We make welding equipment for small fabrication shops and sell it through dealers. They ask for a bench rotary welding positioner: a powered turntable that turns clamped work slowly under the torch.

1. Table 400 mm across, with a 300 mm three-jaw chuck that grips round work from 15 to 350 mm. It must also take work clamped straight to the table.
2. Payload 200 kg with the table level, 100 kg with it upright.
3. Tilt from 45° back to 90° forward. One welder sets any angle under a moment of 260 N m about the tilt axis, table and chuck included. If it is worked by hand, the effort stays under 100 N. The load must stay where it is left.
4. Rotation both ways without limit, 0.5 to 5 rpm, with 90 N m at the table. The work must not run back when the power is off.
5. Single-phase 230 V supply; motor power 120 W, the class our dealers list.
6. A separate control box, a pedal, and timed runs. Nothing may start by itself after a power cut.
7. Welding current up to 250 A passes through the work. It must not harm the machine or find a way into the mains wiring.
8. The feet stand within 600 mm deep by 500 mm wide and take M10 bench bolts. Height at most 650 mm over the chuck with the table level. Total mass at most 75 kg, so that two people can lift it.
9. It lives among spatter and grinding dust.
10. We expect 600 a year, at a works cost of no more than 900 euros.

Our shop has presses, press brakes, lathes, machining centres, welding bays, laser and punching machines, saws and a powder line. Regular suppliers do injection moulding, forging, sand and die casting, extrusion, gear cutting, heat treatment, grinding, electronics assembly and drive components.

---

## Where 260 N m puts the load

With the table upright, 260 N m is 100 kg acting 265 mm in front of the tilt axis (260 / 981 N). The feet reach 270 mm forward, so the machine does not tip before it is bolted down. At 540 mm long they fit the 600 mm bench.

The table and chuck use up about 28 N m of this, as an estimate. That leaves the centre of a 100 kg workpiece at (260 − 28) / 981 = 236 mm from the axis. The chuck face is at 141 mm, so the centre may lie about 95 mm in front of it.

## Main choices

| Question | Taken | Turned down | Why |
|---|---|---|---|
| Support | Cradle between two uprights | One arm at the side | 200 kg at 180 mm puts 350 N m across a single pivot. Two pivots take about 1 kN each from a centred 200 kg |
| Tilt | Worm gearbox, pinion and fixed sector | Friction clamp alone | At 60 mm radius it must hold 4.3 kN, which is 14 kN of clamping on two faces at a friction of 0.15. It cannot lift either |
| | | Worm box straight on the pivot | It must be rated for 260 N m. At 60:1 and 0.45 efficiency the crank takes 9.6 N m, or 96 N at 100 mm |
| Rotation | Spur gearhead and worm reducer | Planetary gearmotor | It runs back under 90 N m and needs a brake |
| Chuck | Flat scroll chuck, made here | Solid lathe chuck | A 300 × 100 mm steel disc weighs 55 kg of the 75 allowed |

## Tilting by hand

The sector has 66 teeth of module 2.5, a pitch radius of 82.5 mm. The tooth load is 260 / 0.0825 = 3.15 kN. The 12-tooth pinion takes 3.15 × 15 = 47 N m, against 53 N m for a size 040 gearbox. It also loads the gearbox's output bearings with 3.15 / cos 20° = 3.4 kN, outside the case; this is to be checked against the maker's limit before release. With 40:1 in the box the whole ratio is 220:1. Allowing for mesh losses, 49 / (40 × 0.45) = 2.7 N m at the handle, or 68 N on a 40 mm crank. The price is 55 turns from level to upright.

The teeth share 18 mm of width. Contact pressure is about 1,250 MPa, so both gears are hardened 42CrMo4. A clamping lever takes up backlash. Its boss runs in a curved slot, and the slot's ends in the sector are the stops at −45° and +90°.

The sector's torque reaches the right upright through two 8 mm pins at 31 mm radius: 4.2 kN each, 105 MPa on the 5 mm plate.

## Turning at 5 rpm

A 1,800 rpm motor needs 360:1, split 6:1 and 60:1. Torque at the table is 0.64 × 6 × 0.81 × 60 × 0.5 = 93 N m. The size 050 reducer is rated at 90 N m. The cost aim settles a brushed 24 V motor whose speed is read from its own voltage, with no encoder.

The reducer drives the table but is not relied on to carry its load. The spindle has two 30208 taper roller bearings, with pressure centres about 39 mm apart. Their worst load is 200 kg centred 130 mm off the middle of the level table, the most that the tilt allows: 1,962 N × 130 / 39 = 6.5 kN on each, a small part of the static rating. A lip seal keeps spatter out.

## Keeping welding current out of the bearings

A copper shoe, 85 mm from the spindle's axis, presses on the underside of the table. It sweeps radii of 72.5 to 97.5 mm. The chuck screws end at 64 mm and the clamping slots start at 105 mm, so its track is unbroken. The welder's return lead bolts to the shoe's M10 stem, which a laminate holder insulates from the cradle. At 250 A the thread core of 52 mm² carries 4.8 A/mm².

The machine gets only isolated 24 V. The earthed control box stands beside it or hangs on laminate pegs.

## A chuck body only 41 mm above the table

Two levers turn a scroll of 10 mm pitch. At 80 mm radius its lead angle is 1.1°, so it locks itself. The claws grip 10 to 168 mm and the bare jaws 82 to 330 mm. Turned end for end, with two changing places, the jaws and claws grip 274 to 401 mm. Grip is estimated at 1.3 kN a jaw.

## Materials and processes at 600 a year

The cost aim rules out dies for so few machines, so plate, tube and bar do most of the work.

| Pieces | Material | Process | What it asks of the shape |
|---|---|---|---|
| Feet | S235 tube | Sawn, drilled | Straight cuts |
| Uprights, cradle | S235, 5 mm | Laser, bend, weld | 5 mm inside radius |
| Cheeks | S235, 10 mm | Laser, weld | Hub bores and gearbox seat bored after welding |
| Tie rods | 11SMnPb30 | Turned | Plain bar, tapped ends |
| Pivot pins | C45 | Turned | Pin and seat in one chucking |
| Sector, pinion | 42CrMo4 | Hobbed, hardened | Hob run-out below the tooth roots |
| Bearing housing | S235 | Turned | Both seats in one chucking |
| Spindle | C45 | Turned, ground | Stock on bearing seats |
| Table | S235, 15 mm plate | Laser, milled | Both registers from above |
| Chuck body | Cast iron | Sand-cast, milled | Raised guides cast on |
| Scroll, jaws, claws | C45 | Milled, hardened | Open grooves |
| Brush holder, bench bushes, shoe | Laminate, copper | Turned | Round sections |
| Control box | DC01, 1.2 mm | Punched, folded | Corner reliefs |
| Bridge, chuck levers | S235 | Laser | Flat outlines |
| Foot pads | Laminate | Milled | Flat outlines |
| Pivot boss, cradle hubs, lock boss | S235 | Turned | Stock in the hub bores |
| Reducer flange | Aluminium 6061 | Turned, drilled | Screws set in from above |
| Box pegs | Laminate | Turned | Tapped end |
| Brush spring | Stainless 304 | Coiled | Plain coil |
| Speed board | FR4 | Etched, assembled | Four screw holes |

Bought: gearmotor, both worm boxes, bearings, bushes, seal, clamping lever, handwheel, 24 V supply, timer, switches, stop button, plugs, rubber keyhole plugs and pedal.

## Cables

Nothing is wired to the turning table. The 6 mm motor cable runs along the motor to a clip near the tilt axis, then in a loop behind the control box, long enough for the whole tilt.

## Assembly and service

1. Weld the side frames and the cradle. Bore the cradle's hubs in line. After painting, glue on the foot pads and press in the bench bushes.
2. Fix the sector and pivot pin to the right upright. Fit bushes, tilt gearbox and pinion to the cradle.
3. Slide the cradle on to the right pin. Add the tie rods and left frame; washers at the rods set the end play.
4. Fit the preloaded spindle unit from above, and the reducer and motor from below and behind.
5. Add the brush, table, chuck and control box.

The chuck lifts off after three screws. The table's own four screws lie inside the chuck's bore.

## Check against the brief

1. **Table and chuck:** 400 and 300 mm, met. The gripping range is covered at 10 to 401 mm. Six slots take work clamped straight to the table. With the table upright its underside passes the uprights by only 3.5 mm, so bolt heads below it must stay between them. The slots therefore end at 169 mm, which stops M8 bolts at 169 − 4 = 165 mm. Grip force is to be tested, first at 168 mm in the claws and 330 mm in the bare jaws, where only 30 mm of each jaw is left in its guide.
2. **Payload:** to be tested at 200 and 100 kg. On the level table the centre of 200 kg must stay within about 130 mm of the tilt axis, front and rear (260 N m / 1,962 N); as the table turns, the same holds at the sides.
3. **Tilt:** range met, −45° to +90°. The 68 N effort, the holding and the tooth life are to be tested. The handwheel's grip turns behind the right upright, which ends 93 mm behind the tilt axis. It comes nearest at −45°, where its near end lies 165 × cos 45° = 117 mm back: 24 mm behind the upright and 27 mm to its side, so about 36 mm away. Room there for gloved knuckles is to be tested. Away from level the 260 N m limit rules: 200 kg centred 236 mm from the axis reaches it at about 32° either way.
4. **Rotation:** 5 rpm follows from the ratio. Steady running at 0.5 rpm, 90 N m and holding without power are to be tested; the torque margin is thin.
5. **Supply:** 230 V and a 120 W motor, met.
6. **Controls:** box, pedal and timer provided. A toggle alone is a poor stop in an emergency, so a latching 40 mm mushroom button cuts the board's 24 V. The stop needs a risk assessment before sale. The restart lock is to be tested, after a power cut and after the button's release.
7. **Welding current:** separate path provided; heating at 250 A to be tested. Steel feet bolted to an earthed bench would lead stray current into the mains earth. Pads of 5 mm laminate and flanged laminate bushes in the bolt holes break that path; their insulation, with grinding dust on them, is to be tested.
8. **Size and mass:** feet 540 × 410 mm with 11 mm bores for the M10 bench bolts, height 580 mm, 64.6 kg, all met. With the table upright the motor stands up to 670 mm.
9. **Spatter and dust:** missed at the tilt gear. The spindle is sealed and the tilt gearbox closed, but dust will get into the greased sector, which needs a guard that swings with the cradle. Its shape is to be worked out: it must pass round the pinion, and between the teeth and the washers and hexagon heads of M8 bolts under the table there are only 96.5 − 84 − 7 = 5.5 mm. Louvres would let dust on to the control box's mains terminals, so its cover is plain. At full motor load the box keeps 180 − 151 = 29 W. Through 0.22 m² of sheet at 5.5 W/m² K that warms the inside by 24 K, to 49 °C in a 25 °C shop; the supply must give full load up to 50 °C. An off-centre load needs full torque at only one point of each turn, but by the same sum steady full load in a shop above 26 °C passes that limit. That calls for a supply rated for hotter air or a larger box; hotter shops are to be tested. Rubber plugs packed with the box close its keyholes on the bench. Dust through its seams, and through the keyholes when it hangs, is to be tested.
10. **Cost:** not costed; the works cost is to be worked out from suppliers' prices and shop times, and held against the 900 euros, before release. Plate and bar without dies, catalogue gearboxes and the motor without an encoder serve it.

Weak spots, both still open:

- The current limit lets the table reach 115 N m briefly, above the reducer's 90. Its maker must confirm that it bears this, or a larger reducer must take its place.
- The scroll has no outer stop, so turned too far it lets the jaws out. This need is missed. A removable stop must halt them while their guides still hold them, whichever way round they sit. The jaws travel 79 mm and are only 80 mm long, so where it can catch them is to be worked out.

## Fingers and jaws

The model that follows has neither the sector's guard nor the scroll's outer stop. Both hold up its release: they protect hands and the load.

design.py (build123d, millimetres) builds the pieces and their assembly, and ends with product, the parts list, where each made piece names the folder of its shop programs. Its other words: bodies: what moves as one, the first standing still; joins: how the copies of a body hold; joints: a tree, each at 0 in the pose drawn; stops: copies that meet at the end of a range; couples: gears, screws, belts and cables; followers: pushed along until they touch; springs: their two ends; cables: drawn only; order: each copy with the way it comes from, and how far; show: about six seconds of the product at work; beside: lies by the product; carries: the load of its use; yearly: how many are made in a year; spec: the ratings, loads, sizes and flows of such a product; drives: what moves each axis; tools: tool points with their payload; unit: two parts of one bought reducer or screw. Part 1 of 3:

FILE: design.py
"""Bench rotary welding positioner: 200 kg, 400 mm table, 300 mm three-jaw chuck, control box and pedal."""
import math

from build123d import *


LOW = (Align.CENTER, Align.CENTER, Align.MIN)
HIGH = (Align.CENTER, Align.CENTER, Align.MAX)
CLEAR = {3: 3.4, 4: 4.5, 6: 6.6, 8: 9, 10: 11}  # clearance holes by thread
PITCH = {3: 0.5, 4: 0.7, 5: 0.8, 6: 1, 8: 1.25, 10: 1.5}
WASHER = {8: (8.4, 16, 1.6), 10: (10.5, 20, 2)}  # ISO 7089
NUT = {4: (7, 3.2), 6: (10, 5.2), 10: (16, 8.4)}  # ISO 4032
EDGE = 0.5  # lead-in and broken edges

# Frame
PIVOT_Z = 370
TILT, TILT_MIN, TILT_MAX = 26, -45, 90  # 0 is a level table
PLATE, PLATE_R = 5, 5  # frame and cradle plate, and its inside bend radius
FOOT, FOOT_WALL, FOOT_R, FOOT_L, FOOT_X, FOOT_MITRE = 40, 3, 4, 540, 185, 42
BENCH_HOLE, BENCH_Y, PAD_L = 15, 250, 58
BENCH_FLANGE, BENCH_FLANGE_T, BENCH_BUSH_L = 24, 3, 7  # laminate pads and bushes keep the feet off an earthed bench and its M10 bolts
WEB_X = 177  # inner face of each upright
UPRIGHT_W, UPRIGHT_FLANGE = 186, 22
UPRIGHT_BOTTOM = PLATE + FOOT - PIVOT_Z  # heights on the upright count from the tilt axis
DOME_Z, FRONT_FLANGE_TOP, REAR_FLANGE_TOP, RELIEF = -15, -2, 14, 4
ROD_D, ROD_L, ROD_THREAD = 18, 2 * (WEB_X - WASHER[10][2]), 20  # the washers at their ends are chosen to set the cradle's end play
RODS = [(-60, -304), (60, -304), (-36, -146)]
PEG_D, PEG_L, PEG_NECK, PEG_NECK_L, PEG_HEAD, PEG_HEAD_L, PEG_THREAD = 16, 38, 6, 3, 10, 5, 14
PEGS = [(-60, -112), (60, -112), (0, -256)]  # the earthed control box can hang on them, so they are of insulating laminate
PIVOT_D, PIVOT_PLAY, PIVOT_FLANGE, PIVOT_FLANGE_T, PIVOT_PCD = 30, 0.04, 80, 10, 62
PIVOT_BORE, PIVOT_BORE_L = 8, 10
PIVOT_L, PIVOT_BOSS_T = 55, 19  # the pivot screws draw a boss against the left upright and the sector against the right
LOCK_R, LOCK_SLOT, LOCK_ANGLE = 60, 17, 75  # curved slot in the right upright and the sector

# Cradle: its sizes count from the middle of the tilt axis, with the table level
CRADLE_X, CRADLE_Y, CRADLE_TOP, CRADLE_BOTTOM = 149, 82, 35, -45
CHEEK_T = 10
CRADLE_UNDER, CHEEK_X = CRADLE_TOP - PLATE, CRADLE_X - CHEEK_T
APRON_HOLE, APRON_HOLES = 5, [(x, z) for x in (-62, 62) for z in (0, -28)]
MOTOR_NOTCH_W, MOTOR_NOTCH_TOP, REAR_APRON_TO = 98, 14, 56  # the rear apron ends short of the tilt gearbox
BRIDGE_T, BRIDGE_FROM, BRIDGE_BOTTOM, BRIDGE_ARCH, BRIDGE_TOP, EAR_Y = 10, -100, 16, 25, 55, 98  # a bar carries that apron on to an ear of the right cheek
P_CLIP_AT, P_CLIP_SCREW, P_CLIP_W, P_CLIP_BAND, P_CLIP_LINER, MOTOR_CABLE = (-115, -31), 11.5, 12, 0.8, 1.5, 6  # the motor cable's clip on the rear apron
HUB_D, HUB_L, HUB_SPIGOT, HUB_SPIGOT_L = 64, 4.7, 48, 22
PIVOT_BUSH = (PIVOT_D, 38, 30, 46, 4)  # ISO 4379: bore, outside, length, flange, flange thickness
BOSS_D, BOSS_L, BOSS_SPIGOT, BOSS_NOSE, BOSS_THREAD = 28, WEB_X - PIVOT_BOSS_T - CRADLE_X, 16, PIVOT_BOSS_T + PLATE - 1, 26
LOCK_WASHER = (10.5, 30, 2.5)  # ISO 7093
LOCK_TURNS = 15  # until the clamping lever leaves its thread

# Tilt gear: a closed, self-locking size 040 worm gearbox on the cradle turns a pinion round a fixed sector, 220:1 in all.
# 260 N m (100 kg on the upright table) puts 3.2 kN on the greased teeth and 49 N m on the gearbox; at its starting efficiency of 0.45 the handle takes 68 N
TILT_TORQUE, TILT_RATIO = 260, 40
MODULE, PRESSURE_ANGLE, SECTOR_TEETH, PINION_TEETH, PINION_SHIFT, BACKLASH = 2.5, 20, 66, 12, 0.4, 0.12
PINION_CENTRES, PINION_ANGLE = MODULE * (SECTOR_TEETH + PINION_TEETH) / 2, -30
SECTOR_TIP, PINION_TIP = MODULE * (SECTOR_TEETH / 2 + 1 - PINION_SHIFT), MODULE * (PINION_TEETH / 2 + 1 + PINION_SHIFT)
SECTOR_RIM, SECTOR_FROM, SECTOR_LAST_TOOTH, SECTOR_TO, SECTOR_FILLET = 76, -84, 68, 106, 8  # past its last tooth it only carries the lock slot
SECTOR_TURN = -(SECTOR_FROM + SECTOR_LAST_TOOTH) / 2  # the sector's own x axis halves its arc of teeth, and so does its hardened zone
SECTOR_PIN, SECTOR_PIN_L, SECTOR_PIN_ANGLE = 8, PLATE + PIVOT_BOSS_T, 90  # two pins under the pivot flange pass the torque to the upright
TILT_FACE, TILT_SPIGOT, TILT_PCD, TILT_CENTRES, TILT_BORE, TILT_HUB_L, TILT_LOBE = 36.5, 60, 75, 40, 18, 78, 46
TILT_INPUT_D, TILT_INPUT_FROM, TILT_INPUT_TO = 11, 60, 83
TILT_X = CHEEK_X - TILT_FACE
PINION_COLLAR, PINION_W, PINION_TO, PINION_TAIL, PINION_FILLET = 24, 20, WEB_X - 1 - TILT_X, 4, 0.8  # lengths on the pinion count from the middle of the gearbox
PINION_KEY, PINION_KEY_DEPTH = (6, 6, 50), 3.5  # DIN 6885
PINION_GROOVE, PINION_GROOVE_W, PINION_CLIP_T = 17, 1.3, 1.2  # DIN 471, 18 x 1.2
HANDWHEEL_D, HANDWHEEL_HUB, HANDWHEEL_SCREW_AT, CRANK_R, GRIP_D, GRIP_L = 100, 30, 8, 40, 20, 50

TABLE_TOP, TABLE_T = 108, 11.5  # 15 mm plate, faced on both sides
TABLE_UNDER = TABLE_TOP - TABLE_T

# Spindle
BEARING_BORE, BEARING_OD, BEARING_T, BEARING_B, BEARING_C = 40, 80, 19.75, 18, 16  # ISO 355, 30208
SHOULDER_D, SHOULDER_FROM, SHOULDER_TO = 70, 50, 56
SEAL_D, SEAL_W, SEAT_FIT = 60, 8, 0.015  # the cones sit on m5
CUP_SEAT = BEARING_OD - 0.05  # the cups are pressed in
HOUSING_D, HOUSING_FLANGE, HOUSING_FLANGE_T, HOUSING_PCD = 100, 140, 10, 122
HOUSING_SPIGOT, HOUSING_FROM, HOUSING_TO, SPIGOT_PLAY = 102, 27, 85, 0.05
SPINDLE_FLANGE, SPINDLE_FLANGE_T, SPINDLE_SPIGOT, SPINDLE_SPIGOT_L = 95, 10, 45, 6
TAIL_D, TAIL_END, NUT_THREAD_FROM, NUT_THREAD_TO, NUT_PITCH, UNDERCUT_D, UNDERCUT_W = 25, -78, 16, 31.5, 1.5, 37.6, 3
KEY_W, KEY_H, KEY_L, KEY_DEPTH, KEY_TIGHT = 8, 7, 50, 4, 0.03  # DIN 6885, keyway P9
TAB_SLOT, TAB_SLOT_FLOOR, TAB_WASHER_T, LOCKNUT_D, LOCKNUT_T = 6, 17.3, 1.25, 58, 9  # DIN 981 KM8, DIN 5406 MB8
CONE_LOW, CONE_HIGH = SHOULDER_FROM - BEARING_T, SHOULDER_TO + BEARING_T

# Drive: a size 050 worm reducer and a 90 mm gearmotor
REDUCER_Z, REDUCER_FACE, REDUCER_SPIGOT, REDUCER_PCD, REDUCER_CENTRES, REDUCER_INPUT = -33.5, 43.5, 70, 85, 50, 80
REDUCER_RATIO, GEARHEAD_RATIO = 60, 6
ADAPTER_FROM, ADAPTER_BORE, ADAPTER_RECESS, ADAPTER_SEAT = REDUCER_Z + REDUCER_FACE, 66, 3.5, 17
GEARHEAD, GEARHEAD_L, GEARHEAD_PCD, GEARHEAD_OFFSET, GEARHEAD_SHAFT = 90, 65, 104, 18, 15
MOTOR_X, MOTOR_D, MOTOR_FLANGE_T, MOTOR_END, MOTOR_CAP_L, MOTOR_BRUSH_Y = GEARHEAD_OFFSET - REDUCER_CENTRES, 80, 11, 300, 40, 275

# Welding return: the shoe runs on the unbroken ring inside the table's slots and their bolts
BRUSH_AT = (75, -40)
HOLDER_D, HOLDER_L, HOLDER_SPIGOT, HOLDER_SPIGOT_L, HOLDER_TIGHT = 24, 27, 16, 8, 0.08
SHOE_D, SHOE_T, STEM_D, STEM_L, STEM_THREAD, STEM_PLAY, BRUSH_LIFT = 25, 10, 10, 92, 30, 0.2, 5
SPRING_OD, SPRING_WIRE, SPRING_COILS, SPRING_FREE = 16, 1.8, 5, 33
SPRING_FROM = CRADLE_TOP + HOLDER_L
SPRING_L = TABLE_UNDER - SHOE_T - SPRING_FROM

# Table and chuck: heights on the chuck count from the table's face
TABLE_D, TABLE_PCD, TABLE_SCREW_ANGLE, TABLE_CBORE, TABLE_CHAMFER = 400, 75, 30, 8, 1.5
SLOT_W, SLOT_TO, SLOT_ANGLE = 9, 169, 30  # their ends keep the heads of M8 bolts under the table between the uprights
SLOT_FROM, REGISTER = 105, 2.5  # the chuck's hub is centred in a recess of this depth
CHUCK_D, CHUCK_BORE, CHUCK_HUB, CHUCK_PCD, CHUCK_SEAT = 300, 100, 150, 120, 24
CHUCK_RIM, CHUCK_FACE, RAIL_TOP, RAIL_W, RAIL_TOP_W, RAIL_FILLET = 17, 33, 41, 56, 51, 3
CBORE = {6: 11, 8: 14}
JAW_ANGLES = (60, 180, 300)
JAW_W, JAW_PLAY, JAW_FROM, JAW_STEP, JAW_TO, JAW_SEAT, JAW_TOP, JAW_END_R = 20, 0.1, 50, 95, 130, 50, 70, 16
JAW_IN, JAW_OUT = 9, 70  # travel from where the jaws stand
# The claws grip 10 to 168, and without them the jaws grip 82 to 330; they hold bores of 50 to 208 and 242 to 400.
# With the jaws turned end for end, and A and C changing places, the backs of the claws grip 274 to 401
GUIDE_FLOOR, TONGUE_FROM, TONGUE_TO, TONGUE_GAP, JAW_NECK = 21, 30, 37, 13, 12.6
SERRATION_W, SERRATION_DEPTH, SERRATION_PITCH = 1.5, 0.8, 4  # grooves across the gripping faces of jaws and claws
FLUTE_D, FLUTE_DEPTH, FLUTE_ANGLE = 10, 0.8, 16  # two flutes down the outer end of each jaw, where it holds a bore
JAW_SERRATIONS = [JAW_TOP - k * SERRATION_PITCH for k in range(1, 5)]
CLAW_W, CLAW_FROM, CLAW_POST, CLAW_TOP, CLAW_SCREWS, CLAW_CBORE, CLAW_FILLET, CLAW_BEVEL, JAW_THREAD = 19.5, 14, 20, 102, (61, 82), 6.5, 2, 1.5, 13
CLAW_SERRATIONS = [CLAW_TOP - k * SERRATION_PITCH for k in range(1, 8)]
SCROLL_D, SCROLL_FROM, SCROLL_TO, HUB_PLAY, RECESS_D, RECESS_TOP = 278, 11, 25, 0.15, 284, 25.2
SCROLL_PITCH, SCROLL_R, SCROLL_ARCS, RIDGE_W, RIDGE_FILLET, TOOTH_W, TOOTH_TIP, TOOTH_ROOT = 10, 80, 34, 5, 0.5, 4.7, 21.3, 25.3
CLIP_GROOVE, CLIP_T, CLIP_B, CLIP_LUG, CLIP_PLAY = 145, 4, 11.8, 13, 0.15  # DIN 471, 150 x 4
CLIP_FROM = SCROLL_FROM - CLIP_T - 0.1
LEVER_W, LEVER_T, LEVER_TO, LEVER_ANGLE = 25, 8, 238, 85
LEVER_FROM, LEVER_SCREWS, LEVER_THREAD, LEVER_DRILLED, SINK_D = 89, (101, 124), 7.6, 9.1, 13.5
OILER_D, OILER_R, OILER_ANGLE = 10, 100, 240

# Control box: its sizes count from its front left bottom corner
BOX_AT = (-498, -36, 3)
BOX_W, BOX_D, BOX_H, BOX_EAVE, SHEET = 120, 272, 234, 7, 1.2
LIP, LIP_SCREW, LIP_RELIEF, CLINCH_HOLE, COVER_HOLE, FLOOR_EDGE, CORNER_RELIEF = 20, 13, 5, 4.2, 4, 3.5, 3
SIDE_SCREWS = [(y, z) for y in (LIP_SCREW, BOX_D - LIP_SCREW) for z in (14, BOX_H - 16)]
TOP_SCREWS = [(BOX_W - LIP_SCREW, y) for y in (24, BOX_D - 24)]
HANDLE_PITCH, HANDLE_L, HANDLE_W, HANDLE_H, HANDLE_SEAT = 120, 148, 27, 40, 8
HANDLE_HOLES = [(BOX_W / 2, BOX_D / 2 + s * HANDLE_PITCH / 2) for s in (-1, 1)]
PANEL_X, PANEL_PITCH, TOP_ROW, MID_ROW = BOX_W / 2, 32, 200, 155
LAMP_AT, RESET_AT = (PANEL_X - PANEL_PITCH, TOP_ROW), (PANEL_X, TOP_ROW)
TOGGLES = {"power": (PANEL_X + PANEL_PITCH, TOP_ROW), "mode": (PANEL_X - PANEL_PITCH, MID_ROW), "run": (PANEL_X, MID_ROW), "direction": (PANEL_X + PANEL_PITCH, MID_ROW)}
KNOB_AT, TIMER_AT, TIMER_CUT, BUSH_HOLE, POT_HOLE = (PANEL_X + 24, 109), (PANEL_X, 38), 45, 12.2, 8.2
STOP_AT, STOP_D, STOP_HOLE, STOP_TRAVEL = (PANEL_X - 28, 102), 22, 22.3, 4
INLET_AT, INLET_CUT, SOCKET_HOLE = (PANEL_X, 50), (27.5, 32), 20.2  # IEC 60320 C14 and GX20
MOTOR_SOCKET_AT, PEDAL_SOCKET_AT = (68, 125), (30, 125)
KEYHOLE, KEYHOLE_SLOT, KEYHOLE_L = 11, 7, 12
HUNG_AT = (-95, -312)  # hung on its pegs, the box ends behind the plane in which the chuck levers turn
KEYHOLES = [(y - HUNG_AT[0], z - HUNG_AT[1]) for y, z in PEGS]
BOARD_L, BOARD_W, BOARD_T, BOARD_HOLE, BOARD_INSET, BOARD_AT, STANDOFF_D, STANDOFF_L = 110, 60, 1.6, 3.2, 5, (52, 160), 4.2, 10
BOARD_HOLES = [(a * (BOARD_L / 2 - BOARD_INSET), b * (BOARD_W / 2 - BOARD_INSET)) for a in (-1, 1) for b in (-1, 1)]
CONTROLS = ("common", "run", "pedal", "timer", "start", "forward", "reverse")
TERMINALS = {"supply": [(-49, 3.75), (-49, -3.75)], "motor": [(-18.75, 24), (-11.25, 24)], "speed": [(49, 5.08 * k) for k in range(3)],
             "controls": [(8 + 5.08 * k, -24) for k in range(len(CONTROLS))]}  # poles
SUPPLY_AT, SUPPLY_L, SUPPLY_W, SUPPLY_H, SUPPLY_STEP, SUPPLY_PITCH = (159.5, 127.5), 215, 115, 30, 17, 9.5  # 24 V supply on the right wall, clear of the toggles' terminals
SUPPLY_HOLES = [(a * 75, b * 25) for a in (-1, 1) for b in (-1, 1)]
EARTH_STUDS, COVER_STUD, EARTH_D = [(14, 226), (46, 234)], (20, 226), 4
EARTH_TAG_T, EARTH_WASHER = 0.8, (4.1, 7.6, 0.9)  # DIN 127 B
BOX_FEET = [(x, y) for x in (18, BOX_W - 18) for y in (24, BOX_D - 24)]
PEDAL_AT, PEDAL_W, PEDAL_L, PEDAL_H, PEDAL_HINGE, PEDAL_SWING = (-364, -153, 0), 66, 98, 30, (0, 22, 15), 4


def polar(r, angle):
    return r * math.cos(math.radians(angle)), r * math.sin(math.radians(angle))


def ring_of(pcd, count, start):
    return [polar(pcd / 2, start + 360 * k / count) for k in range(count)]


def turned(*steps):
    """The half section through (diameter, z) corners, to be revolved about Z."""
    with BuildSketch(Plane.XZ) as section:
        Polygon(*[(d / 2, z) for d, z in steps], align=None)
    return section.sketch


def make_ring(bore, outside, length):
    with BuildPart() as ring:
        Cylinder(outside / 2, length, align=LOW)
        Hole(bore / 2)
    return ring.part


# ---------------------------------------------------------------- frame

def make_foot():
    slope = FOOT * math.tan(math.radians(FOOT_MITRE))
    with BuildPart() as foot:
        with BuildSketch(Plane.XZ):
            RectangleRounded(FOOT, FOOT, FOOT_R)
            RectangleRounded(FOOT - 2 * FOOT_WALL, FOOT - 2 * FOOT_WALL, FOOT_R - FOOT_WALL, mode=Mode.SUBTRACT)
        extrude(amount=FOOT_L / 2, both=True)
        with BuildSketch(Plane.YZ):
            Polygon((-FOOT_L / 2, -FOOT / 2), (FOOT_L / 2, -FOOT / 2), (FOOT_L / 2 - slope, FOOT / 2), (slope - FOOT_L / 2, FOOT / 2), align=None)
        extrude(amount=FOOT, both=True, mode=Mode.INTERSECT)
        with Locations((0, -BENCH_Y), (0, BENCH_Y)):
            Hole(BENCH_HOLE / 2)
    return foot.part


def make_foot_pad():
    with BuildPart() as pad:
        with BuildSketch():
            with Locations((0, FOOT_L / 2 - BENCH_Y - PAD_L / 2)):
                RectangleRounded(FOOT, PAD_L, 2)
            Circle(BENCH_HOLE / 2 + 0.25, mode=Mode.SUBTRACT)
        extrude(amount=PLATE)
    return pad.part


def make_bench_bush():
    bore, spigot = CLEAR[10], BENCH_HOLE + HOLDER_TIGHT
    section = turned((bore, -BENCH_BUSH_L), (spigot - 2 * EDGE, -BENCH_BUSH_L), (spigot, EDGE - BENCH_BUSH_L), (spigot, 0), (BENCH_FLANGE, 0), (BENCH_FLANGE, BENCH_FLANGE_T), (bore, BENCH_FLANGE_T))
    with BuildPart() as bush:
        revolve(section, Axis.Z)
    return bush.part


def upright_flanges(side):
    """Edge (-1 or 1) and top of each flange; side is -1 for the left upright and 1 for the right."""
    return [(-side, FRONT_FLANGE_TOP), (side, REAR_FLANGE_TOP)]


def upright_web(side):
    flat = UPRIGHT_W / 2 - PLATE - PLATE_R
    with BuildSketch() as web:
        with Locations((0, DOME_Z)):
            Circle(UPRIGHT_W / 2)
        for edge, top in upright_flanges(side):
            with Locations((edge * (flat + PLATE * 2), top - 100)):
                Rectangle(4 * PLATE, 200, mode=Mode.SUBTRACT)
        with Locations((0, UPRIGHT_BOTTOM)):
            Rectangle(2 * flat, DOME_Z - UPRIGHT_BOTTOM, align=(Align.CENTER, Align.MIN))
        for edge, top in upright_flanges(side):
            with Locations((edge * (flat + PLATE * 2), top + RELIEF / 2)):
                SlotOverall(4 * PLATE + 2 * RELIEF, RELIEF, mode=Mode.SUBTRACT)
        Circle(PIVOT_D / 2 + 0.1, mode=Mode.SUBTRACT)
        with PolarLocations(PIVOT_PCD / 2, 4, 45):
            Circle(CLEAR[8] / 2, mode=Mode.SUBTRACT)
        with Locations(*[(side * y, z) for y, z in RODS]):
            Circle(CLEAR[10] / 2, mode=Mode.SUBTRACT)
        if side < 0:
            with Locations(*[(side * y, z) for y, z in PEGS]):
                Circle(CLEAR[6] / 2, mode=Mode.SUBTRACT)
        else:
            SlotArc(Edge.make_circle(LOCK_R, start_angle=TILT_MIN, end_angle=TILT_MAX), LOCK_SLOT, mode=Mode.SUBTRACT)
    return web.sketch


def bend_section(edge, half, leg, t, r):
    """One bend and its flange in section: the web lies on y = 0, the flange's outer face at x = edge * half."""
    with BuildSketch() as section:
        RectangleRounded(2 * half, 4 * leg, r + t, align=(Align.CENTER, Align.MIN))
        with Locations((0, t)):
            RectangleRounded(2 * (half - t), 4 * leg - 2 * t, r, align=(Align.CENTER, Align.MIN), mode=Mode.SUBTRACT)
        with Locations((edge * (half - (r + t) / 2), leg / 2)):
            Rectangle(r + t, leg, mode=Mode.INTERSECT)
    return section.sketch


SECTOR_PINS = ring_of(PIVOT_PCD, 2, SECTOR_PIN_ANGLE)


def make_upright(side):
    web = upright_web(side)
    flanges = [(Plane.XZ.offset(-top) * bend_section(edge, UPRIGHT_W / 2, UPRIGHT_FLANGE, PLATE, PLATE_R), top) for edge, top in upright_flanges(side)]
    with BuildPart() as upright:
        extrude(web, amount=PLATE)
        for section, top in flanges:
            extrude(section, amount=top - UPRIGHT_BOTTOM, dir=(0, -1, 0))
        if side > 0:
            with Locations(*SECTOR_PINS):
                Hole(SECTOR_PIN / 2)
    return upright.part


def make_left_upright():
    return make_upright(-1)


def make_right_upright():
    return make_upright(1)


def make_tie_rod():
    with BuildPart() as rod:
        Cylinder(ROD_D / 2, ROD_L)
        chamfer(rod.edges().filter_by(GeomType.CIRCLE), EDGE)
        with Locations(Plane.XY.offset(ROD_L / 2), Plane.YX.offset(ROD_L / 2)):
            Hole(10 / 2, ROD_THREAD)  # M10
            Hole(8.5 / 2, ROD_THREAD + 5)
    return rod.part


def make_box_peg():
    top = PEG_L + PEG_NECK_L + PEG_HEAD_L
    section = turned((0, 0), (PEG_D - 2 * EDGE, 0), (PEG_D, EDGE), (PEG_D, PEG_L - EDGE), (PEG_D - 2 * EDGE, PEG_L), (PEG_NECK, PEG_L), (PEG_NECK, PEG_L + PEG_NECK_L),
                     (PEG_HEAD, PEG_L + PEG_NECK_L), (PEG_HEAD, top - EDGE), (PEG_HEAD - 2 * EDGE, top), (0, top))
    with BuildPart() as peg:
        revolve(section, Axis.Z)
        with Locations(Plane.YX):
            Hole(6 / 2, PEG_THREAD)  # M6
            Hole(5 / 2, PEG_THREAD + 4)
    return peg.part


def make_pivot_pin():
    d = PIVOT_D - PIVOT_PLAY
    section = turned((0, -PIVOT_L), (d - 2, -PIVOT_L), (d, 1 - PIVOT_L), (d, 0), (PIVOT_FLANGE, 0), (PIVOT_FLANGE, PIVOT_FLANGE_T - 1), (PIVOT_FLANGE - 2, PIVOT_FLANGE_T), (0, PIVOT_FLANGE_T))
    with BuildPart() as pin:
        revolve(section, Axis.Z)
        with PolarLocations(PIVOT_PCD / 2, 4, 45):
            Hole(CLEAR[8] / 2)
        with Locations((0, 0, PIVOT_FLANGE_T)):
            Hole(PIVOT_BORE / 2, PIVOT_BORE_L)
    return pin.part


def make_pivot_boss():
    section = turned((PIVOT_D, 0), (PIVOT_FLANGE - 2, 0), (PIVOT_FLANGE, 1), (PIVOT_FLANGE, PIVOT_BOSS_T), (PIVOT_D + 2 * EDGE, PIVOT_BOSS_T), (PIVOT_D, PIVOT_BOSS_T - EDGE))
    with BuildPart() as boss:
        revolve(section, Axis.Z)
        with PolarLocations(PIVOT_PCD / 2, 4, 45):
            Hole(8 / 2)  # M8
    return boss.part


# ---------------------------------------------------------------- cradle

def cradle_top():
    with BuildSketch() as top:
        Rectangle(2 * CRADLE_X, 2 * (CRADLE_Y - PLATE - PLATE_R))
        Circle(HOUSING_SPIGOT / 2 + 0.25, mode=Mode.SUBTRACT)
        with PolarLocations(HOUSING_PCD / 2, 4, 45):
            Circle(CLEAR[8] / 2, mode=Mode.SUBTRACT)
    return top.sketch


def apron_cuts(edge):
    """What is cut from the front (-1) or rear (1) apron, in x and z."""
    with BuildSketch() as cuts:
        if edge < 0:
            with Locations(*APRON_HOLES):
                Circle(APRON_HOLE / 2)
        else:
            with Locations((MOTOR_X, MOTOR_NOTCH_TOP)):
                RectangleRounded(MOTOR_NOTCH_W, 100, 5, align=(Align.CENTER, Align.MAX))
    return cuts.sketch


APRONS = {-1: CRADLE_X, 1: REAR_APRON_TO}  # where the front and the rear apron end on the right


def make_cradle():
    top = Plane.XY.offset(CRADLE_UNDER) * cradle_top()
    aprons = [(Plane((end, 0, CRADLE_TOP), x_dir=(0, 1, 0), z_dir=(-1, 0, 0)) * bend_section(edge, CRADLE_Y, CRADLE_TOP - CRADLE_BOTTOM, PLATE, PLATE_R),
               Plane.XZ.offset(-edge * CRADLE_Y) * apron_cuts(edge), end + CRADLE_X) for edge, end in APRONS.items()]
    with BuildPart() as cradle:
        extrude(top, amount=PLATE)
        for section, cuts, length in aprons:
            extrude(section, amount=length, dir=(-1, 0, 0))
            extrude(cuts, amount=PLATE, both=True, mode=Mode.SUBTRACT)
        with Locations((*BRUSH_AT, CRADLE_TOP)):
            Hole(HOLDER_SPIGOT / 2, PLATE)
        with Locations(Plane((P_CLIP_AT[0], CRADLE_Y, P_CLIP_AT[1]), z_dir=(0, 1, 0))):
            Hole(5 / 2, PLATE)  # M5
    return cradle.part


def make_cradle_bridge():
    with BuildPart() as bridge:
        with BuildSketch() as outline:
            Polygon((BRIDGE_FROM, BRIDGE_BOTTOM), (REAR_APRON_TO, BRIDGE_BOTTOM), (REAR_APRON_TO + BRIDGE_ARCH - BRIDGE_BOTTOM, BRIDGE_ARCH), (CHEEK_X, BRIDGE_ARCH),
                    (CHEEK_X, BRIDGE_TOP), (0, BRIDGE_TOP), (BRIDGE_FROM, CRADLE_TOP), align=None)
            fillet([v for v in outline.vertices() if v.X < CHEEK_X], PLATE_R)
        extrude(amount=BRIDGE_T)
    return bridge.part


PINION_AT = polar(PINION_CENTRES, PINION_ANGLE)
TILT_SCREWS = [(PINION_AT[0] + y, PINION_AT[1] + z) for y, z in ring_of(TILT_PCD, 4, 45)]


def lobe_tangent(to, side):
    """Where a line from this point touches the right cheek's lobe."""
    away = Vector(to) - Vector(PINION_AT)
    return Vector(PINION_AT) + Vector(polar(TILT_LOBE, math.degrees(math.atan2(away.Y, away.X) + side * math.acos(TILT_LOBE / away.length))))


def cheek_outline(right):
    with BuildSketch() as outline:
        with Locations((0, CRADLE_BOTTOM)):
            Rectangle(2 * (CRADLE_Y - PLATE), CRADLE_UNDER - CRADLE_BOTTOM, align=(Align.CENTER, Align.MIN))
        fillet(outline.vertices().group_by(Axis.Y)[-1], PLATE_R + 0.5)
        if right:  # a lobe carries the tilt gearbox, and an ear the bridge
            heel, ear, edge = (0, CRADLE_BOTTOM), (EAR_Y, BRIDGE_TOP), CRADLE_Y - PLATE - PLATE_R + EDGE
            Polygon(heel, lobe_tangent(heel, 1), lobe_tangent(ear, -1), ear, (edge, BRIDGE_TOP), (edge, CRADLE_UNDER), (0, CRADLE_UNDER), align=None)
            with Locations(PINION_AT):
                Circle(TILT_LOBE)
            with Locations((LOCK_R, 0)):
                Circle(BOSS_SPIGOT / 2 + 0.15, mode=Mode.SUBTRACT)
        Circle(HUB_SPIGOT / 2 + 0.15, mode=Mode.SUBTRACT)
    return outline.sketch


def make_left_cheek():
    outline = cheek_outline(False)
    with BuildPart() as cheek:
        extrude(outline, amount=CHEEK_T)
    return cheek.part


def make_right_cheek():
    outline = cheek_outline(True)
    with BuildPart() as cheek:
        extrude(outline, amount=CHEEK_T)
        with Locations(PINION_AT):
            Hole(TILT_SPIGOT / 2)
        with Locations(*TILT_SCREWS):
            Hole(CLEAR[6] / 2)
    return cheek.part


def make_cradle_hub():
    bore = PIVOT_BUSH[1]
    section = turned((bore, -HUB_SPIGOT_L), (HUB_SPIGOT - 2 * EDGE, -HUB_SPIGOT_L), (HUB_SPIGOT, EDGE - HUB_SPIGOT_L), (HUB_SPIGOT, 0), (HUB_D, 0), (HUB_D, HUB_L - 1), (HUB_D - 2, HUB_L),
                     (bore + 2, HUB_L), (bore, HUB_L - 1))
    with BuildPart() as hub:
        revolve(section, Axis.Z)
    return hub.part


def make_lock_boss():
    end = BOSS_L + BOSS_NOSE
    section = turned((8.5, -CHEEK_T), (BOSS_SPIGOT - 2 * EDGE, -CHEEK_T), (BOSS_SPIGOT, EDGE - CHEEK_T), (BOSS_SPIGOT, 0), (BOSS_D, 0), (BOSS_D, BOSS_L), (BOSS_SPIGOT, BOSS_L),
                     (BOSS_SPIGOT, end - EDGE), (BOSS_SPIGOT - 2 * EDGE, end), (8.5, end))
    with BuildPart() as boss:
        revolve(section, Axis.Z)
        with Locations((0, 0, end)):
            Hole(10 / 2, BOSS_THREAD)  # M10
    return boss.part


# ---------------------------------------------------------------- tilt gear

def gear_outline(teeth, shift):
    """A spur wheel with a tooth on +x."""
    pressure, pitch = math.radians(PRESSURE_ANGLE), MODULE * teeth / 2
    base, tip, root = pitch * math.cos(pressure), pitch + (1 + shift) * MODULE, pitch + (shift - 1.25) * MODULE
    thickness = MODULE * (math.pi / 2 + 2 * shift * math.tan(pressure)) - BACKLASH
    involute = lambda a: math.tan(a) - a
    half = lambda r: math.degrees(thickness / (2 * pitch) + involute(pressure) - involute(math.acos(min(base / r, 1))))
    radii, step, edges = [root + (tip - root) * k / 6 for k in range(7)], 360 / teeth, []
    for at in [k * step for k in range(teeth)]:
        edges += [Edge.make_spline([Vector(polar(r, at - half(r))) for r in radii]),
                  Edge.make_three_point_arc(polar(tip, at - half(tip)), polar(tip, at), polar(tip, at + half(tip))),
                  Edge.make_spline([Vector(polar(r, at + half(r))) for r in radii[::-1]]),
                  Edge.make_three_point_arc(polar(root, at + half(root)), polar(root, at + step / 2), polar(root, at + step - half(root)))]
    return Face(Wire(edges))


def fan(radius, start, end):
    return Face(Wire([Edge.make_line((0, 0), polar(radius, start)), Edge.make_circle(radius, start_angle=start, end_angle=end), Edge.make_line(polar(radius, end), (0, 0))]))


def sector_outline(tip=SECTOR_TIP):
    """The sector without teeth or holes. The lock boss meets the ends of its slot at both limits of the tilt."""
    short = math.degrees((LOCK_SLOT - BOSS_SPIGOT) / 2 / LOCK_R)
    fans = [fan(tip, SECTOR_FROM, SECTOR_LAST_TOOTH), fan(SECTOR_RIM, SECTOR_LAST_TOOTH, SECTOR_TO)]
    with BuildSketch() as outline:
        add(fans)
        Circle(PIVOT_FLANGE / 2)
        fillet([v for v in outline.vertices() if min(math.dist((v.X, v.Y), at) for at in (polar(PIVOT_FLANGE / 2, SECTOR_FROM), polar(PIVOT_FLANGE / 2, SECTOR_TO), polar(SECTOR_RIM, SECTOR_TO))) < 0.01], SECTOR_FILLET)
        SlotArc(Edge.make_circle(LOCK_R, start_angle=TILT_MIN + short, end_angle=TILT_MAX - short), LOCK_SLOT, mode=Mode.SUBTRACT)
    return outline.sketch


def make_tilt_sector():
    turned = Rot(0, 0, SECTOR_TURN)
    teeth, outline = turned * gear_outline(SECTOR_TEETH, -PINION_SHIFT), turned * sector_outline(SECTOR_TIP + 1)
    with BuildPart() as sector:
        extrude(teeth, amount=PIVOT_BOSS_T, dir=(0, 0, 1))
        extrude(outline, amount=PIVOT_BOSS_T, dir=(0, 0, 1), mode=Mode.INTERSECT)
        Hole(PIVOT_D / 2)
        with PolarLocations(PIVOT_PCD / 2, 4, 45 + SECTOR_TURN):
            Hole(8 / 2)  # M8
        with PolarLocations(PIVOT_PCD / 2, 2, SECTOR_PIN_ANGLE + SECTOR_TURN):
            Hole(SECTOR_PIN / 2)
    return sector.part


PINION_SHANK, PINION_END = TILT_BORE - 0.02, -TILT_HUB_L / 2 - PINION_TAIL
PINION_CLIP_FROM = -TILT_HUB_L / 2 - PINION_GROOVE_W


def make_tilt_pinion():
    seat, teeth = TILT_HUB_L / 2, Pos(0, 0, PINION_TO - PINION_W) * gear_outline(PINION_TEETH, PINION_SHIFT)
    section = turned((0, PINION_END), (PINION_SHANK - 2 * EDGE, PINION_END), (PINION_SHANK, PINION_END + EDGE), (PINION_SHANK, PINION_CLIP_FROM), (PINION_GROOVE, PINION_CLIP_FROM),
                     (PINION_GROOVE, -seat), (PINION_SHANK, -seat), (PINION_SHANK, seat), (PINION_COLLAR, seat), (PINION_COLLAR, PINION_TO), (0, PINION_TO))
    with BuildPart() as pinion:
        revolve(section, Axis.Z)
        fillet([e for e in pinion.edges().filter_by(GeomType.CIRCLE) if abs(e.arc_center.Z - seat) < 0.01 and e.radius < TILT_BORE / 2], PINION_FILLET)
        extrude(teeth, amount=PINION_W, dir=(0, 0, 1))
        with BuildSketch(Plane.YZ.offset(TILT_BORE / 2 - PINION_KEY_DEPTH)):
            SlotOverall(PINION_KEY[2], PINION_KEY[0] - KEY_TIGHT, 90)
        extrude(amount=PINION_KEY[1], mode=Mode.SUBTRACT)
    return pinion.part


# ---------------------------------------------------------------- spindle

def make_bearing_housing():
    spigot, flange_top = HOUSING_SPIGOT - SPIGOT_PLAY, CRADLE_TOP + HOUSING_FLANGE_T
    section = turned((CUP_SEAT, HOUSING_FROM + 1), (CUP_SEAT + 2, HOUSING_FROM), (spigot - 2, HOUSING_FROM), (spigot, HOUSING_FROM + 1), (spigot, CRADLE_TOP),
                     (HOUSING_FLANGE, CRADLE_TOP), (HOUSING_FLANGE, flange_top - 1), (HOUSING_FLANGE - 2, flange_top), (HOUSING_D, flange_top), (HOUSING_D, HOUSING_TO - 1),
                     (HOUSING_D - 2, HOUSING_TO), (CUP_SEAT + 1, HOUSING_TO), (CUP_SEAT, HOUSING_TO - 1), (CUP_SEAT, SHOULDER_TO), (SHOULDER_D, SHOULDER_TO),
                     (SHOULDER_D, SHOULDER_FROM), (CUP_SEAT, SHOULDER_FROM))
    with BuildPart() as housing:
        revolve(section, Axis.Z)
        with PolarLocations(HOUSING_PCD / 2, 4, 45):
            Cylinder(CLEAR[8] / 2, HOUSING_TO, align=LOW, mode=Mode.SUBTRACT)
    return housing.part


def make_reducer_flange():
    floor, step = CRADLE_UNDER - ADAPTER_RECESS, ADAPTER_FROM + ADAPTER_RECESS
    section = turned((REDUCER_SPIGOT + 2 * EDGE, ADAPTER_FROM), (HOUSING_FLANGE - 2, ADAPTER_FROM), (HOUSING_FLANGE, ADAPTER_FROM + 1), (HOUSING_FLANGE, CRADLE_UNDER),
                     (HOUSING_SPIGOT, CRADLE_UNDER), (HOUSING_SPIGOT, floor), (ADAPTER_BORE, floor), (ADAPTER_BORE, step), (REDUCER_SPIGOT, step), (REDUCER_SPIGOT, ADAPTER_FROM + EDGE))
    with BuildPart() as flange:
        revolve(section, Axis.Z)
        with Locations((0, 0, floor)):
            with PolarLocations(REDUCER_PCD / 2, 4, 45):
                CounterBoreHole(CLEAR[8] / 2, CBORE[8] / 2, floor - ADAPTER_SEAT)
            with PolarLocations(HOUSING_PCD / 2, 4, 45):
                Hole(8 / 2)  # M8
    return flange.part


def spindle_outline(stock=0):
    """Diameters and heights from the tail up to the flange; stock stays on the bearing seats and the seal land for grinding."""
    tail, seat, land, under = TAIL_D - 0.02, BEARING_BORE + SEAT_FIT + stock, SEAL_D + stock, TABLE_UNDER - SPINDLE_FLANGE_T
    return [(tail - 2, TAIL_END), (tail, TAIL_END + 1), (tail, NUT_THREAD_FROM - 2), (tail + 4, NUT_THREAD_FROM), (BEARING_BORE - 2, NUT_THREAD_FROM), (BEARING_BORE, NUT_THREAD_FROM + 1),
            (BEARING_BORE, NUT_THREAD_TO), (UNDERCUT_D, NUT_THREAD_TO), (UNDERCUT_D, NUT_THREAD_TO + UNDERCUT_W), (seat, NUT_THREAD_TO + UNDERCUT_W), (seat, CONE_HIGH),
            (SEAL_D - 1, CONE_HIGH), (land, CONE_HIGH + 1 + stock), (land, under), (SPINDLE_FLANGE, under)]


def make_spindle():
    spigot, top = SPINDLE_SPIGOT - SPIGOT_PLAY, TABLE_UNDER + SPINDLE_SPIGOT_L
    section = turned((0, TAIL_END), *spindle_outline(), (SPINDLE_FLANGE, TABLE_UNDER), (spigot, TABLE_UNDER), (spigot, top - 1), (spigot - 2, top), (0, top))
    with BuildPart() as spindle:
        revolve(section, Axis.Z)
        with Locations((0, 0, TABLE_UNDER)):
            with PolarLocations(TABLE_PCD / 2, 4, TABLE_SCREW_ANGLE):
                Hole(8 / 2, SPINDLE_FLANGE_T)  # M8
        with BuildSketch(Plane.YZ.offset(TAIL_D / 2 - KEY_DEPTH)):
            with Locations((0, REDUCER_Z)):
                SlotOverall(KEY_L, KEY_W - KEY_TIGHT, 90)
        extrude(amount=KEY_H, mode=Mode.SUBTRACT)
        with BuildSketch(Plane.YZ.offset(TAB_SLOT_FLOOR)):
            with Locations((0, NUT_THREAD_FROM + 5)):
                SlotOverall(2 * (NUT_THREAD_TO + UNDERCUT_W - NUT_THREAD_FROM - 5), TAB_SLOT, 90)
        extrude(amount=KEY_H, mode=Mode.SUBTRACT)
    return spindle.part


def make_table():
    with BuildPart() as table:
        Cylinder(TABLE_D / 2, TABLE_T, align=HIGH)
        chamfer(table.edges().filter_by(GeomType.CIRCLE), TABLE_CHAMFER)
        CounterBoreHole(SPINDLE_SPIGOT / 2, CHUCK_HUB / 2, REGISTER)
        with BuildSketch():
            with PolarLocations((SLOT_FROM + SLOT_TO) / 2, 6, SLOT_ANGLE):
                SlotOverall(SLOT_TO - SLOT_FROM, SLOT_W)
        extrude(amount=-TABLE_T, mode=Mode.SUBTRACT)
        with PolarLocations(TABLE_PCD / 2, 4, TABLE_SCREW_ANGLE):
            CounterBoreHole(CLEAR[8] / 2, CBORE[8] / 2, TABLE_CBORE)
        with PolarLocations(CHUCK_PCD / 2, 3):
            Hole(8 / 2)  # M8
    return table.part


# ---------------------------------------------------------------- welding return

def make_brush_holder():
    spigot, bore = HOLDER_SPIGOT + HOLDER_TIGHT, STEM_D + STEM_PLAY
    section = turned((bore, -HOLDER_SPIGOT_L), (spigot - 2 * EDGE, -HOLDER_SPIGOT_L), (spigot, EDGE - HOLDER_SPIGOT_L), (spigot, 0), (HOLDER_D, 0), (HOLDER_D, HOLDER_L), (bore, HOLDER_L))
    with BuildPart() as holder:
        revolve(section, Axis.Z)
    return holder.part


def make_brush_shoe():
    end = -SHOE_T - STEM_L
    section = turned((0, end), (STEM_D - 2, end), (STEM_D, end + 1), (STEM_D, -SHOE_T), (SHOE_D, -SHOE_T), (SHOE_D, -1), (SHOE_D - 2, 0), (0, 0))  # the stem ends in M10
    with BuildPart() as shoe:
        revolve(section, Axis.Z)
    return shoe.part


def make_brush_spring():
    # the room that the coil fills
    return make_ring(SPRING_OD - 2 * SPRING_WIRE, SPRING_OD, SPRING_L)


# ---------------------------------------------------------------- chuck

def rail_section(top=RAIL_TOP):
    lean = (RAIL_W - RAIL_TOP_W) / 2 * (top - CHUCK_FACE) / (RAIL_TOP - CHUCK_FACE)
    with BuildSketch(Plane.YZ) as rail:
        Polygon((-RAIL_W / 2, CHUCK_FACE), (RAIL_W / 2, CHUCK_FACE), (RAIL_W / 2 - lean, top), (lean - RAIL_W / 2, top), align=None)
        with Locations((0, CHUCK_FACE)):
            Rectangle(RAIL_W + 4 * RAIL_FILLET, 1, align=(Align.CENTER, Align.MAX))
        fillet([v for v in rail.vertices() if abs(abs(v.X) - RAIL_W / 2) < 0.01], RAIL_FILLET)
    return rail.sketch


def make_chuck_body():
    hub = CHUCK_HUB - HUB_PLAY
    section = turned((0, -REGISTER), (hub - 2 * EDGE, -REGISTER), (hub, EDGE - REGISTER), (hub, CLIP_FROM - CLIP_PLAY), (CLIP_GROOVE, CLIP_FROM - CLIP_PLAY), (CLIP_GROOVE, CLIP_FROM + CLIP_T), (hub, CLIP_FROM + CLIP_T),
                     (hub, RECESS_TOP), (RECESS_D, RECESS_TOP), (RECESS_D, CHUCK_RIM), (CHUCK_D + 6, CHUCK_RIM), (CHUCK_D + 6, CHUCK_FACE), (0, CHUCK_FACE))
    rail = rail_section()
    with BuildSketch(Plane.YZ) as guide:
        with Locations((0, GUIDE_FLOOR)):
            Rectangle(JAW_W, RAIL_TOP, align=(Align.CENTER, Align.MIN))
        with Locations(*[(s * (JAW_W + TONGUE_GAP) / 4, (TONGUE_FROM + TONGUE_TO) / 2) for s in (-1, 1)]):
            Rectangle((JAW_W - TONGUE_GAP) / 2, TONGUE_TO - TONGUE_FROM, mode=Mode.SUBTRACT)
    with BuildPart() as body:
        revolve(section, Axis.Z)
        for angle in JAW_ANGLES:
            extrude(Rot(0, 0, angle) * rail, amount=CHUCK_D / 2 + 1, dir=(*polar(1, angle), 0))
        Cylinder(CHUCK_D / 2, 4 * RAIL_TOP, mode=Mode.INTERSECT)
        Hole(CHUCK_BORE / 2)
        for angle in JAW_ANGLES:
            extrude(Rot(0, 0, angle) * guide.sketch, amount=CHUCK_D, dir=(*polar(1, angle), 0), mode=Mode.SUBTRACT)
        with Locations((0, 0, CHUCK_FACE)):
            with PolarLocations(CHUCK_PCD / 2, 3):
                CounterBoreHole(CLEAR[8] / 2, CBORE[8] / 2, CHUCK_FACE - CHUCK_SEAT)
            with Locations(polar(OILER_R, OILER_ANGLE)):
                Hole(OILER_D / 2)
    return body.part


def spiral_centre(k):
    """The spiral is six tangent arcs a turn; this is the centre of arc k."""
    return Vector(polar(SCROLL_PITCH / 6, 60 * k + 90))


def spiral_point(k, angle, offset):
    """A point of arc k (angle runs from -30 to 30), outward from the ridge's middle by offset."""
    return spiral_centre(k) + Vector(polar(SCROLL_R + k * SCROLL_PITCH / 6 + offset, 60 * k + angle))


def ridge_outline():
    inner, outer = ([[spiral_point(k, a, s * RIDGE_W / 2) for a in (-30, 0, 30)] for k in range(SCROLL_ARCS)] for s in (-1, 1))
    ends = [(inner[0][0], outer[0][0], -120), (inner[-1][2], outer[-1][2], 60 * SCROLL_ARCS + 60)]
    arcs = inner + outer + [(a, (a + b) / 2 + Vector(polar(RIDGE_W / 2, way)), b) for a, b, way in ends]
    return Face(Wire([Edge.make_three_point_arc(*arc) for arc in arcs]))


LEVER_HOLES = [polar(r, LEVER_ANGLE + a) for a in (0, 180) for r in LEVER_SCREWS]


def make_scroll():
    section = turned((CHUCK_HUB, SCROLL_FROM + 1), (CHUCK_HUB + 2, SCROLL_FROM), (SCROLL_D, SCROLL_FROM), (SCROLL_D, GUIDE_FLOOR), (CHUCK_HUB + 2, GUIDE_FLOOR), (CHUCK_HUB, GUIDE_FLOOR - 1))
    ridge = Pos(0, 0, GUIDE_FLOOR) * ridge_outline()
    with BuildPart() as scroll:
        revolve(section, Axis.Z)
        extrude(ridge, amount=SCROLL_TO - GUIDE_FLOOR, dir=(0, 0, 1))
        fillet([e for e in scroll.edges().filter_by_position(Axis.Z, GUIDE_FLOOR, GUIDE_FLOOR + 0.01) if not e.is_closed], RIDGE_FILLET)
        with Locations(*[Plane((x, y, SCROLL_FROM), z_dir=(0, 0, -1)) for x, y in LEVER_HOLES]):
            Hole(6 / 2, LEVER_THREAD)  # M6
            Hole(5 / 2, LEVER_DRILLED)
    return scroll.part


def lever_outline():
    with BuildSketch() as outline:
        with Locations((LEVER_FROM, 0)):
            Rectangle(LEVER_TO - LEVER_FROM, LEVER_W, align=(Align.MIN, Align.CENTER))
        fillet(outline.vertices().group_by(Axis.X)[-1], LEVER_W / 2 - 1.5)
        with Locations(*[(r, 0) for r in LEVER_SCREWS]):
            Circle(CLEAR[6] / 2, mode=Mode.SUBTRACT)
    return outline.sketch


def make_chuck_lever():
    outline = lever_outline()
    with BuildPart() as lever:
        extrude(outline, amount=LEVER_T)
        with Locations(*[Plane((r, 0, 0), z_dir=(0, 0, -1)) for r in LEVER_SCREWS]):
            CounterSinkHole(CLEAR[6] / 2, SINK_D / 2, counter_sink_angle=90)
    return lever.part


TOOTH_SHIFT = SCROLL_PITCH / (2 * math.pi)  # the spiral's centres of curvature lie this far beside the jaw's middle
TOOTH_R = SCROLL_R - RIDGE_W  # both flanks are convex, so a jaw runs on the spiral either way round


def jaw_teeth(number):
    """Radii of the teeth of jaw 1, 2 or 3: each jaw's lie a third of the pitch further out."""
    first = (SCROLL_R + SCROLL_PITCH * (JAW_ANGLES[number - 1] / 360 + 0.5)) % SCROLL_PITCH
    return [r for k in range(20) if JAW_FROM + TOOTH_W * 0.7 < (r := first + k * SCROLL_PITCH) < JAW_TO - 1.4 * TOOTH_W]


FLUTES = [(JAW_TO - JAW_END_R + x, y) for x, y in (polar(JAW_END_R + FLUTE_D / 2 - FLUTE_DEPTH, s * FLUTE_ANGLE) for s in (-1, 1))]


def jaw_outline():
    with BuildSketch() as outline:
        with Locations((JAW_TO - JAW_END_R, 0)):
            Circle(JAW_END_R)
        with Locations((JAW_FROM, 0)):
            Rectangle(JAW_TO - JAW_END_R - JAW_FROM, JAW_W, align=(Align.MIN, Align.CENTER))
        Rectangle(2 * CHUCK_D, JAW_W - JAW_PLAY, mode=Mode.INTERSECT)
    return outline.sketch


def make_base_jaw(number):
    outline = Pos(0, 0, TOOTH_ROOT) * jaw_outline()
    with BuildPart() as jaw:
        extrude(outline, amount=JAW_TOP - TOOTH_ROOT)
        with Locations((JAW_STEP, 0, JAW_SEAT)):
            Box(JAW_STEP, 2 * JAW_W, JAW_TOP, align=(Align.MAX, Align.CENTER, Align.MIN), mode=Mode.SUBTRACT)
        with Locations(*[(JAW_STEP, s * (JAW_W + JAW_NECK) / 2, (TONGUE_FROM + TONGUE_TO) / 2) for s in (-1, 1)]):
            Box(CHUCK_D, JAW_W, TONGUE_TO - TONGUE_FROM + JAW_PLAY, mode=Mode.SUBTRACT)
        with Locations(*[(JAW_STEP, 0, z) for z in JAW_SERRATIONS]):
            Box(2 * SERRATION_DEPTH, JAW_W, SERRATION_W, mode=Mode.SUBTRACT)
        with Locations(*[(x, y, JAW_TOP) for x, y in FLUTES]):
            Hole(FLUTE_D / 2, JAW_TOP - RAIL_TOP)
        for r in jaw_teeth(number):
            with BuildSketch(Plane.XY.offset(TOOTH_TIP)):
                with Locations((r, 0)):
                    Rectangle(SCROLL_PITCH, JAW_W - JAW_PLAY)
                for s in (-1, 1):
                    with Locations((r + s * (TOOTH_W / 2 - TOOTH_R), s * TOOTH_SHIFT)):
                        Circle(TOOTH_R, mode=Mode.INTERSECT)
            extrude(amount=TOOTH_ROOT - TOOTH_TIP)
        with Locations(*[(r, 0, JAW_SEAT) for r in CLAW_SCREWS]):
            Hole(6 / 2, JAW_THREAD)  # M6
            Hole(5 / 2, JAW_THREAD + 3)
    return jaw.part


def make_base_jaw_a():
    return make_base_jaw(1)


def make_base_jaw_b():
    return make_base_jaw(2)


def make_base_jaw_c():
    return make_base_jaw(3)


def claw_outline():
    back = CLAW_FROM + CLAW_POST
    with BuildSketch() as outline:
        Polygon((CLAW_FROM, JAW_SEAT), (JAW_STEP, JAW_SEAT), (JAW_STEP, JAW_TOP), (back, JAW_TOP), (back, CLAW_TOP), (CLAW_FROM, CLAW_TOP), align=None)
        fillet([v for v in outline.vertices() if (v.X, v.Y) == (back, JAW_TOP)], CLAW_FILLET)
        chamfer([v for v in outline.vertices() if v.X == JAW_STEP], 1)
    return outline.sketch


def make_claw():
    outline = Plane.XZ * claw_outline()
    with BuildPart() as claw:
        extrude(outline, amount=CLAW_W / 2, both=True)
        chamfer(claw.edges().filter_by(Axis.Z).group_by(Axis.X)[0], CLAW_BEVEL)
        with Locations(*[(CLAW_FROM, 0, z) for z in CLAW_SERRATIONS]):
            Box(2 * SERRATION_DEPTH, JAW_W, SERRATION_W, mode=Mode.SUBTRACT)
        with Locations(*[(r, 0, JAW_TOP) for r in CLAW_SCREWS]):
            CounterBoreHole(CLEAR[6] / 2, CBORE[6] / 2, CLAW_CBORE)
    return claw.part


# ---------------------------------------------------------------- control box

WALL_X, CHASSIS_H, BEND = BOX_W - SHEET, BOX_H - SHEET, 2 * SHEET  # BEND: outside radius
PANEL_H = CHASSIS_H - 0.3
FLANGE_FROM = BEND + LIP_RELIEF  # the floor and the top lip stop this far short of the panels

FRONT, REAR = Plane.XZ, Plane((0, BOX_D, 0), x_dir=(1, 0, 0), z_dir=(0, -1, 0))  # both in x and z
FRONT_HOLES = [(at, BUSH_HOLE) for at in (LAMP_AT, RESET_AT, *TOGGLES.values())] + [(KNOB_AT, POT_HOLE), (STOP_AT, STOP_HOLE)]
STANDOFFS = [(BOARD_AT[0] + v, BOARD_AT[1] - u) for u, v in BOARD_HOLES]
SUPPLY_SCREWS = [(SUPPLY_AT[0] + u, SUPPLY_AT[1] + v) for u, v in SUPPLY_HOLES]


def strip(*corners):
    """The section of bent sheet whose outer face runs through these corners, turning left."""
    with BuildSketch() as section:
        inner = []
        for k, p in enumerate(corners):
            ways = [(Vector(b) - Vector(a)).normalized() for a, b in zip(corners[max(k - 1, 0):k + 1], corners[max(k - 1, 0) + 1:k + 2])]
            inner.append(Vector(p) + sum((Vector(-w.Y, w.X) for w in ways), Vector()) * SHEET)
        Polygon(*corners, *[(p.X, p.Y) for p in inner[::-1]], align=None)
        for points, radius in ((inner[1:-1], SHEET), (corners[1:-1], BEND)):
            fillet([v for v in section.vertices() if any((Vector(v) - Vector(p)).length < 0.01 for p in points)], radius)
    return section.sketch


def make_box_chassis():
    plan = strip((SHEET, LIP), (SHEET, 0), (BOX_W, 0), (BOX_W, BOX_D), (SHEET, BOX_D), (SHEET, BOX_D - LIP))
    across = Plane.XZ.offset(-FLANGE_FROM) * strip((FLOOR_EDGE, 0), (BOX_W, 0), (BOX_W, CHASSIS_H), (BOX_W - LIP, CHASSIS_H))
    with BuildPart() as chassis:
        extrude(plan, amount=PANEL_H, dir=(0, 0, 1))
        with Locations((BOX_W, BOX_D / 2, 0), (BOX_W, BOX_D / 2, CHASSIS_H)):  # corner reliefs
            Box(2 * CORNER_RELIEF, 2 * BOX_D, 2 * CORNER_RELIEF, mode=Mode.SUBTRACT)
        with Locations((SHEET, BOX_D / 2, CHASSIS_H)):  # room for the cover's bend
            Box(2 * LIP_RELIEF, 2 * BOX_D, 2 * BEND, mode=Mode.SUBTRACT)
        extrude(across, amount=BOX_D - 2 * FLANGE_FROM, dir=(0, 1, 0))
        with BuildSketch(FRONT):
            for at, d in FRONT_HOLES:
                with Locations(at):
                    Circle(d / 2)
            with Locations(TIMER_AT):
                Rectangle(TIMER_CUT, TIMER_CUT)
        extrude(amount=-SHEET, mode=Mode.SUBTRACT)
        with BuildSketch(REAR):
            with Locations(MOTOR_SOCKET_AT, PEDAL_SOCKET_AT):
                Circle(SOCKET_HOLE / 2)
            with Locations(INLET_AT):
                Rectangle(*INLET_CUT)
        extrude(amount=SHEET, mode=Mode.SUBTRACT)
        with BuildSketch(Plane.YZ.offset(WALL_X)):
            with Locations(*KEYHOLES):
                SlotOverall(KEYHOLE_L + KEYHOLE_SLOT, KEYHOLE_SLOT, 90)
                with Locations((0, -KEYHOLE_L / 2)):
                    Circle(KEYHOLE / 2)
            with Locations(*SUPPLY_SCREWS):
                Circle(CLEAR[4] / 2)
        extrude(amount=SHEET, mode=Mode.SUBTRACT)
        with Locations(*[(x, y, SHEET) for x, y in STANDOFFS]):
            Hole(STANDOFF_D / 2, SHEET)
        with Locations(*[(x, y, SHEET) for x, y in EARTH_STUDS]):
            Hole(EARTH_D / 2, SHEET)
        with Locations(*[Plane.YZ.offset(SHEET) * Pos(at) for at in SIDE_SCREWS], *[Plane((x, y, CHASSIS_H), z_dir=(0, 0, -1)) for x, y in TOP_SCREWS]):
            Cylinder(CLINCH_HOLE / 2, SHEET, align=LOW, mode=Mode.SUBTRACT)
    return chassis.part


def make_box_cover():
    section = Plane.XZ * strip((BOX_W + BOX_EAVE, BOX_H), (0, BOX_H), (0, 0))
    with BuildPart() as cover:
        extrude(section, amount=BOX_D, dir=(0, 1, 0))
        with Locations(*[Plane.YZ.offset(SHEET) * Pos(at) for at in SIDE_SCREWS], *[Pos(x, y, BOX_H) for x, y in TOP_SCREWS]):
            Hole(COVER_HOLE / 2, SHEET)
        with Locations(*[(x, y, BOX_H) for x, y in HANDLE_HOLES]):
            Hole(CLEAR[6] / 2, SHEET)
        with Locations((*COVER_STUD, BOX_H)):
            Hole(EARTH_D / 2, SHEET)
    return cover.part


def make_speed_board():
    with BuildPart() as board:
        Box(BOARD_L, BOARD_W, BOARD_T, align=LOW)
        with Locations(*BOARD_HOLES):
            Hole(BOARD_HOLE / 2)
    return board.part


# ---------------------------------------------------------------- bought: fasteners and bearings

def make_cap_screw(d, length):
    head, key = {5: (8.5, 4), 6: (10, 5), 8: (13, 6), 10: (16, 8)}[d]
    with BuildPart() as screw:
        Cylinder(head / 2, d, align=LOW)
        Cylinder(d / 2, length, align=HIGH)
        ends = screw.edges().filter_by(GeomType.CIRCLE).sort_by(Axis.Z)
        chamfer([ends[0], ends[-1]], 0.6)
        with BuildSketch(Plane.XY.offset(d)):
            RegularPolygon(key / 2, 6, major_radius=False)
        extrude(amount=-0.55 * d, mode=Mode.SUBTRACT)
    return screw.part


def make_countersunk_screw():
    section = turned((0, -14), (4.8, -14), (6, -13.4), (6, -3.72), (13.44, 0), (0, 0))
    with BuildPart() as screw:
        revolve(section, Axis.Z)
        with BuildSketch():
            RegularPolygon(2, 6, major_radius=False)
        extrude(amount=-2.5, mode=Mode.SUBTRACT)
    return screw.part


def make_pan_screw(d, length):
    head, height = {3: (5.6, 2.4), 4: (8, 3.1)}[d]
    with BuildPart() as screw:
        Cylinder(head / 2, height, align=LOW)
        fillet(screw.edges().sort_by(Axis.Z)[-1], height / 2)
        Cylinder(d / 2, length, align=HIGH)
        with Locations(Pos(0, 0, height), Pos(0, 0, height) * Rot(0, 0, 90)):
            Box(head / 2, d / 5, height, mode=Mode.SUBTRACT)
    return screw.part


def make_nut(d, flats, height):
    with BuildPart() as nut:
        with BuildSketch():
            RegularPolygon(flats / 2, 6, major_radius=False)
            Circle(d / 2, mode=Mode.SUBTRACT)
        extrude(amount=height)
    return nut.part
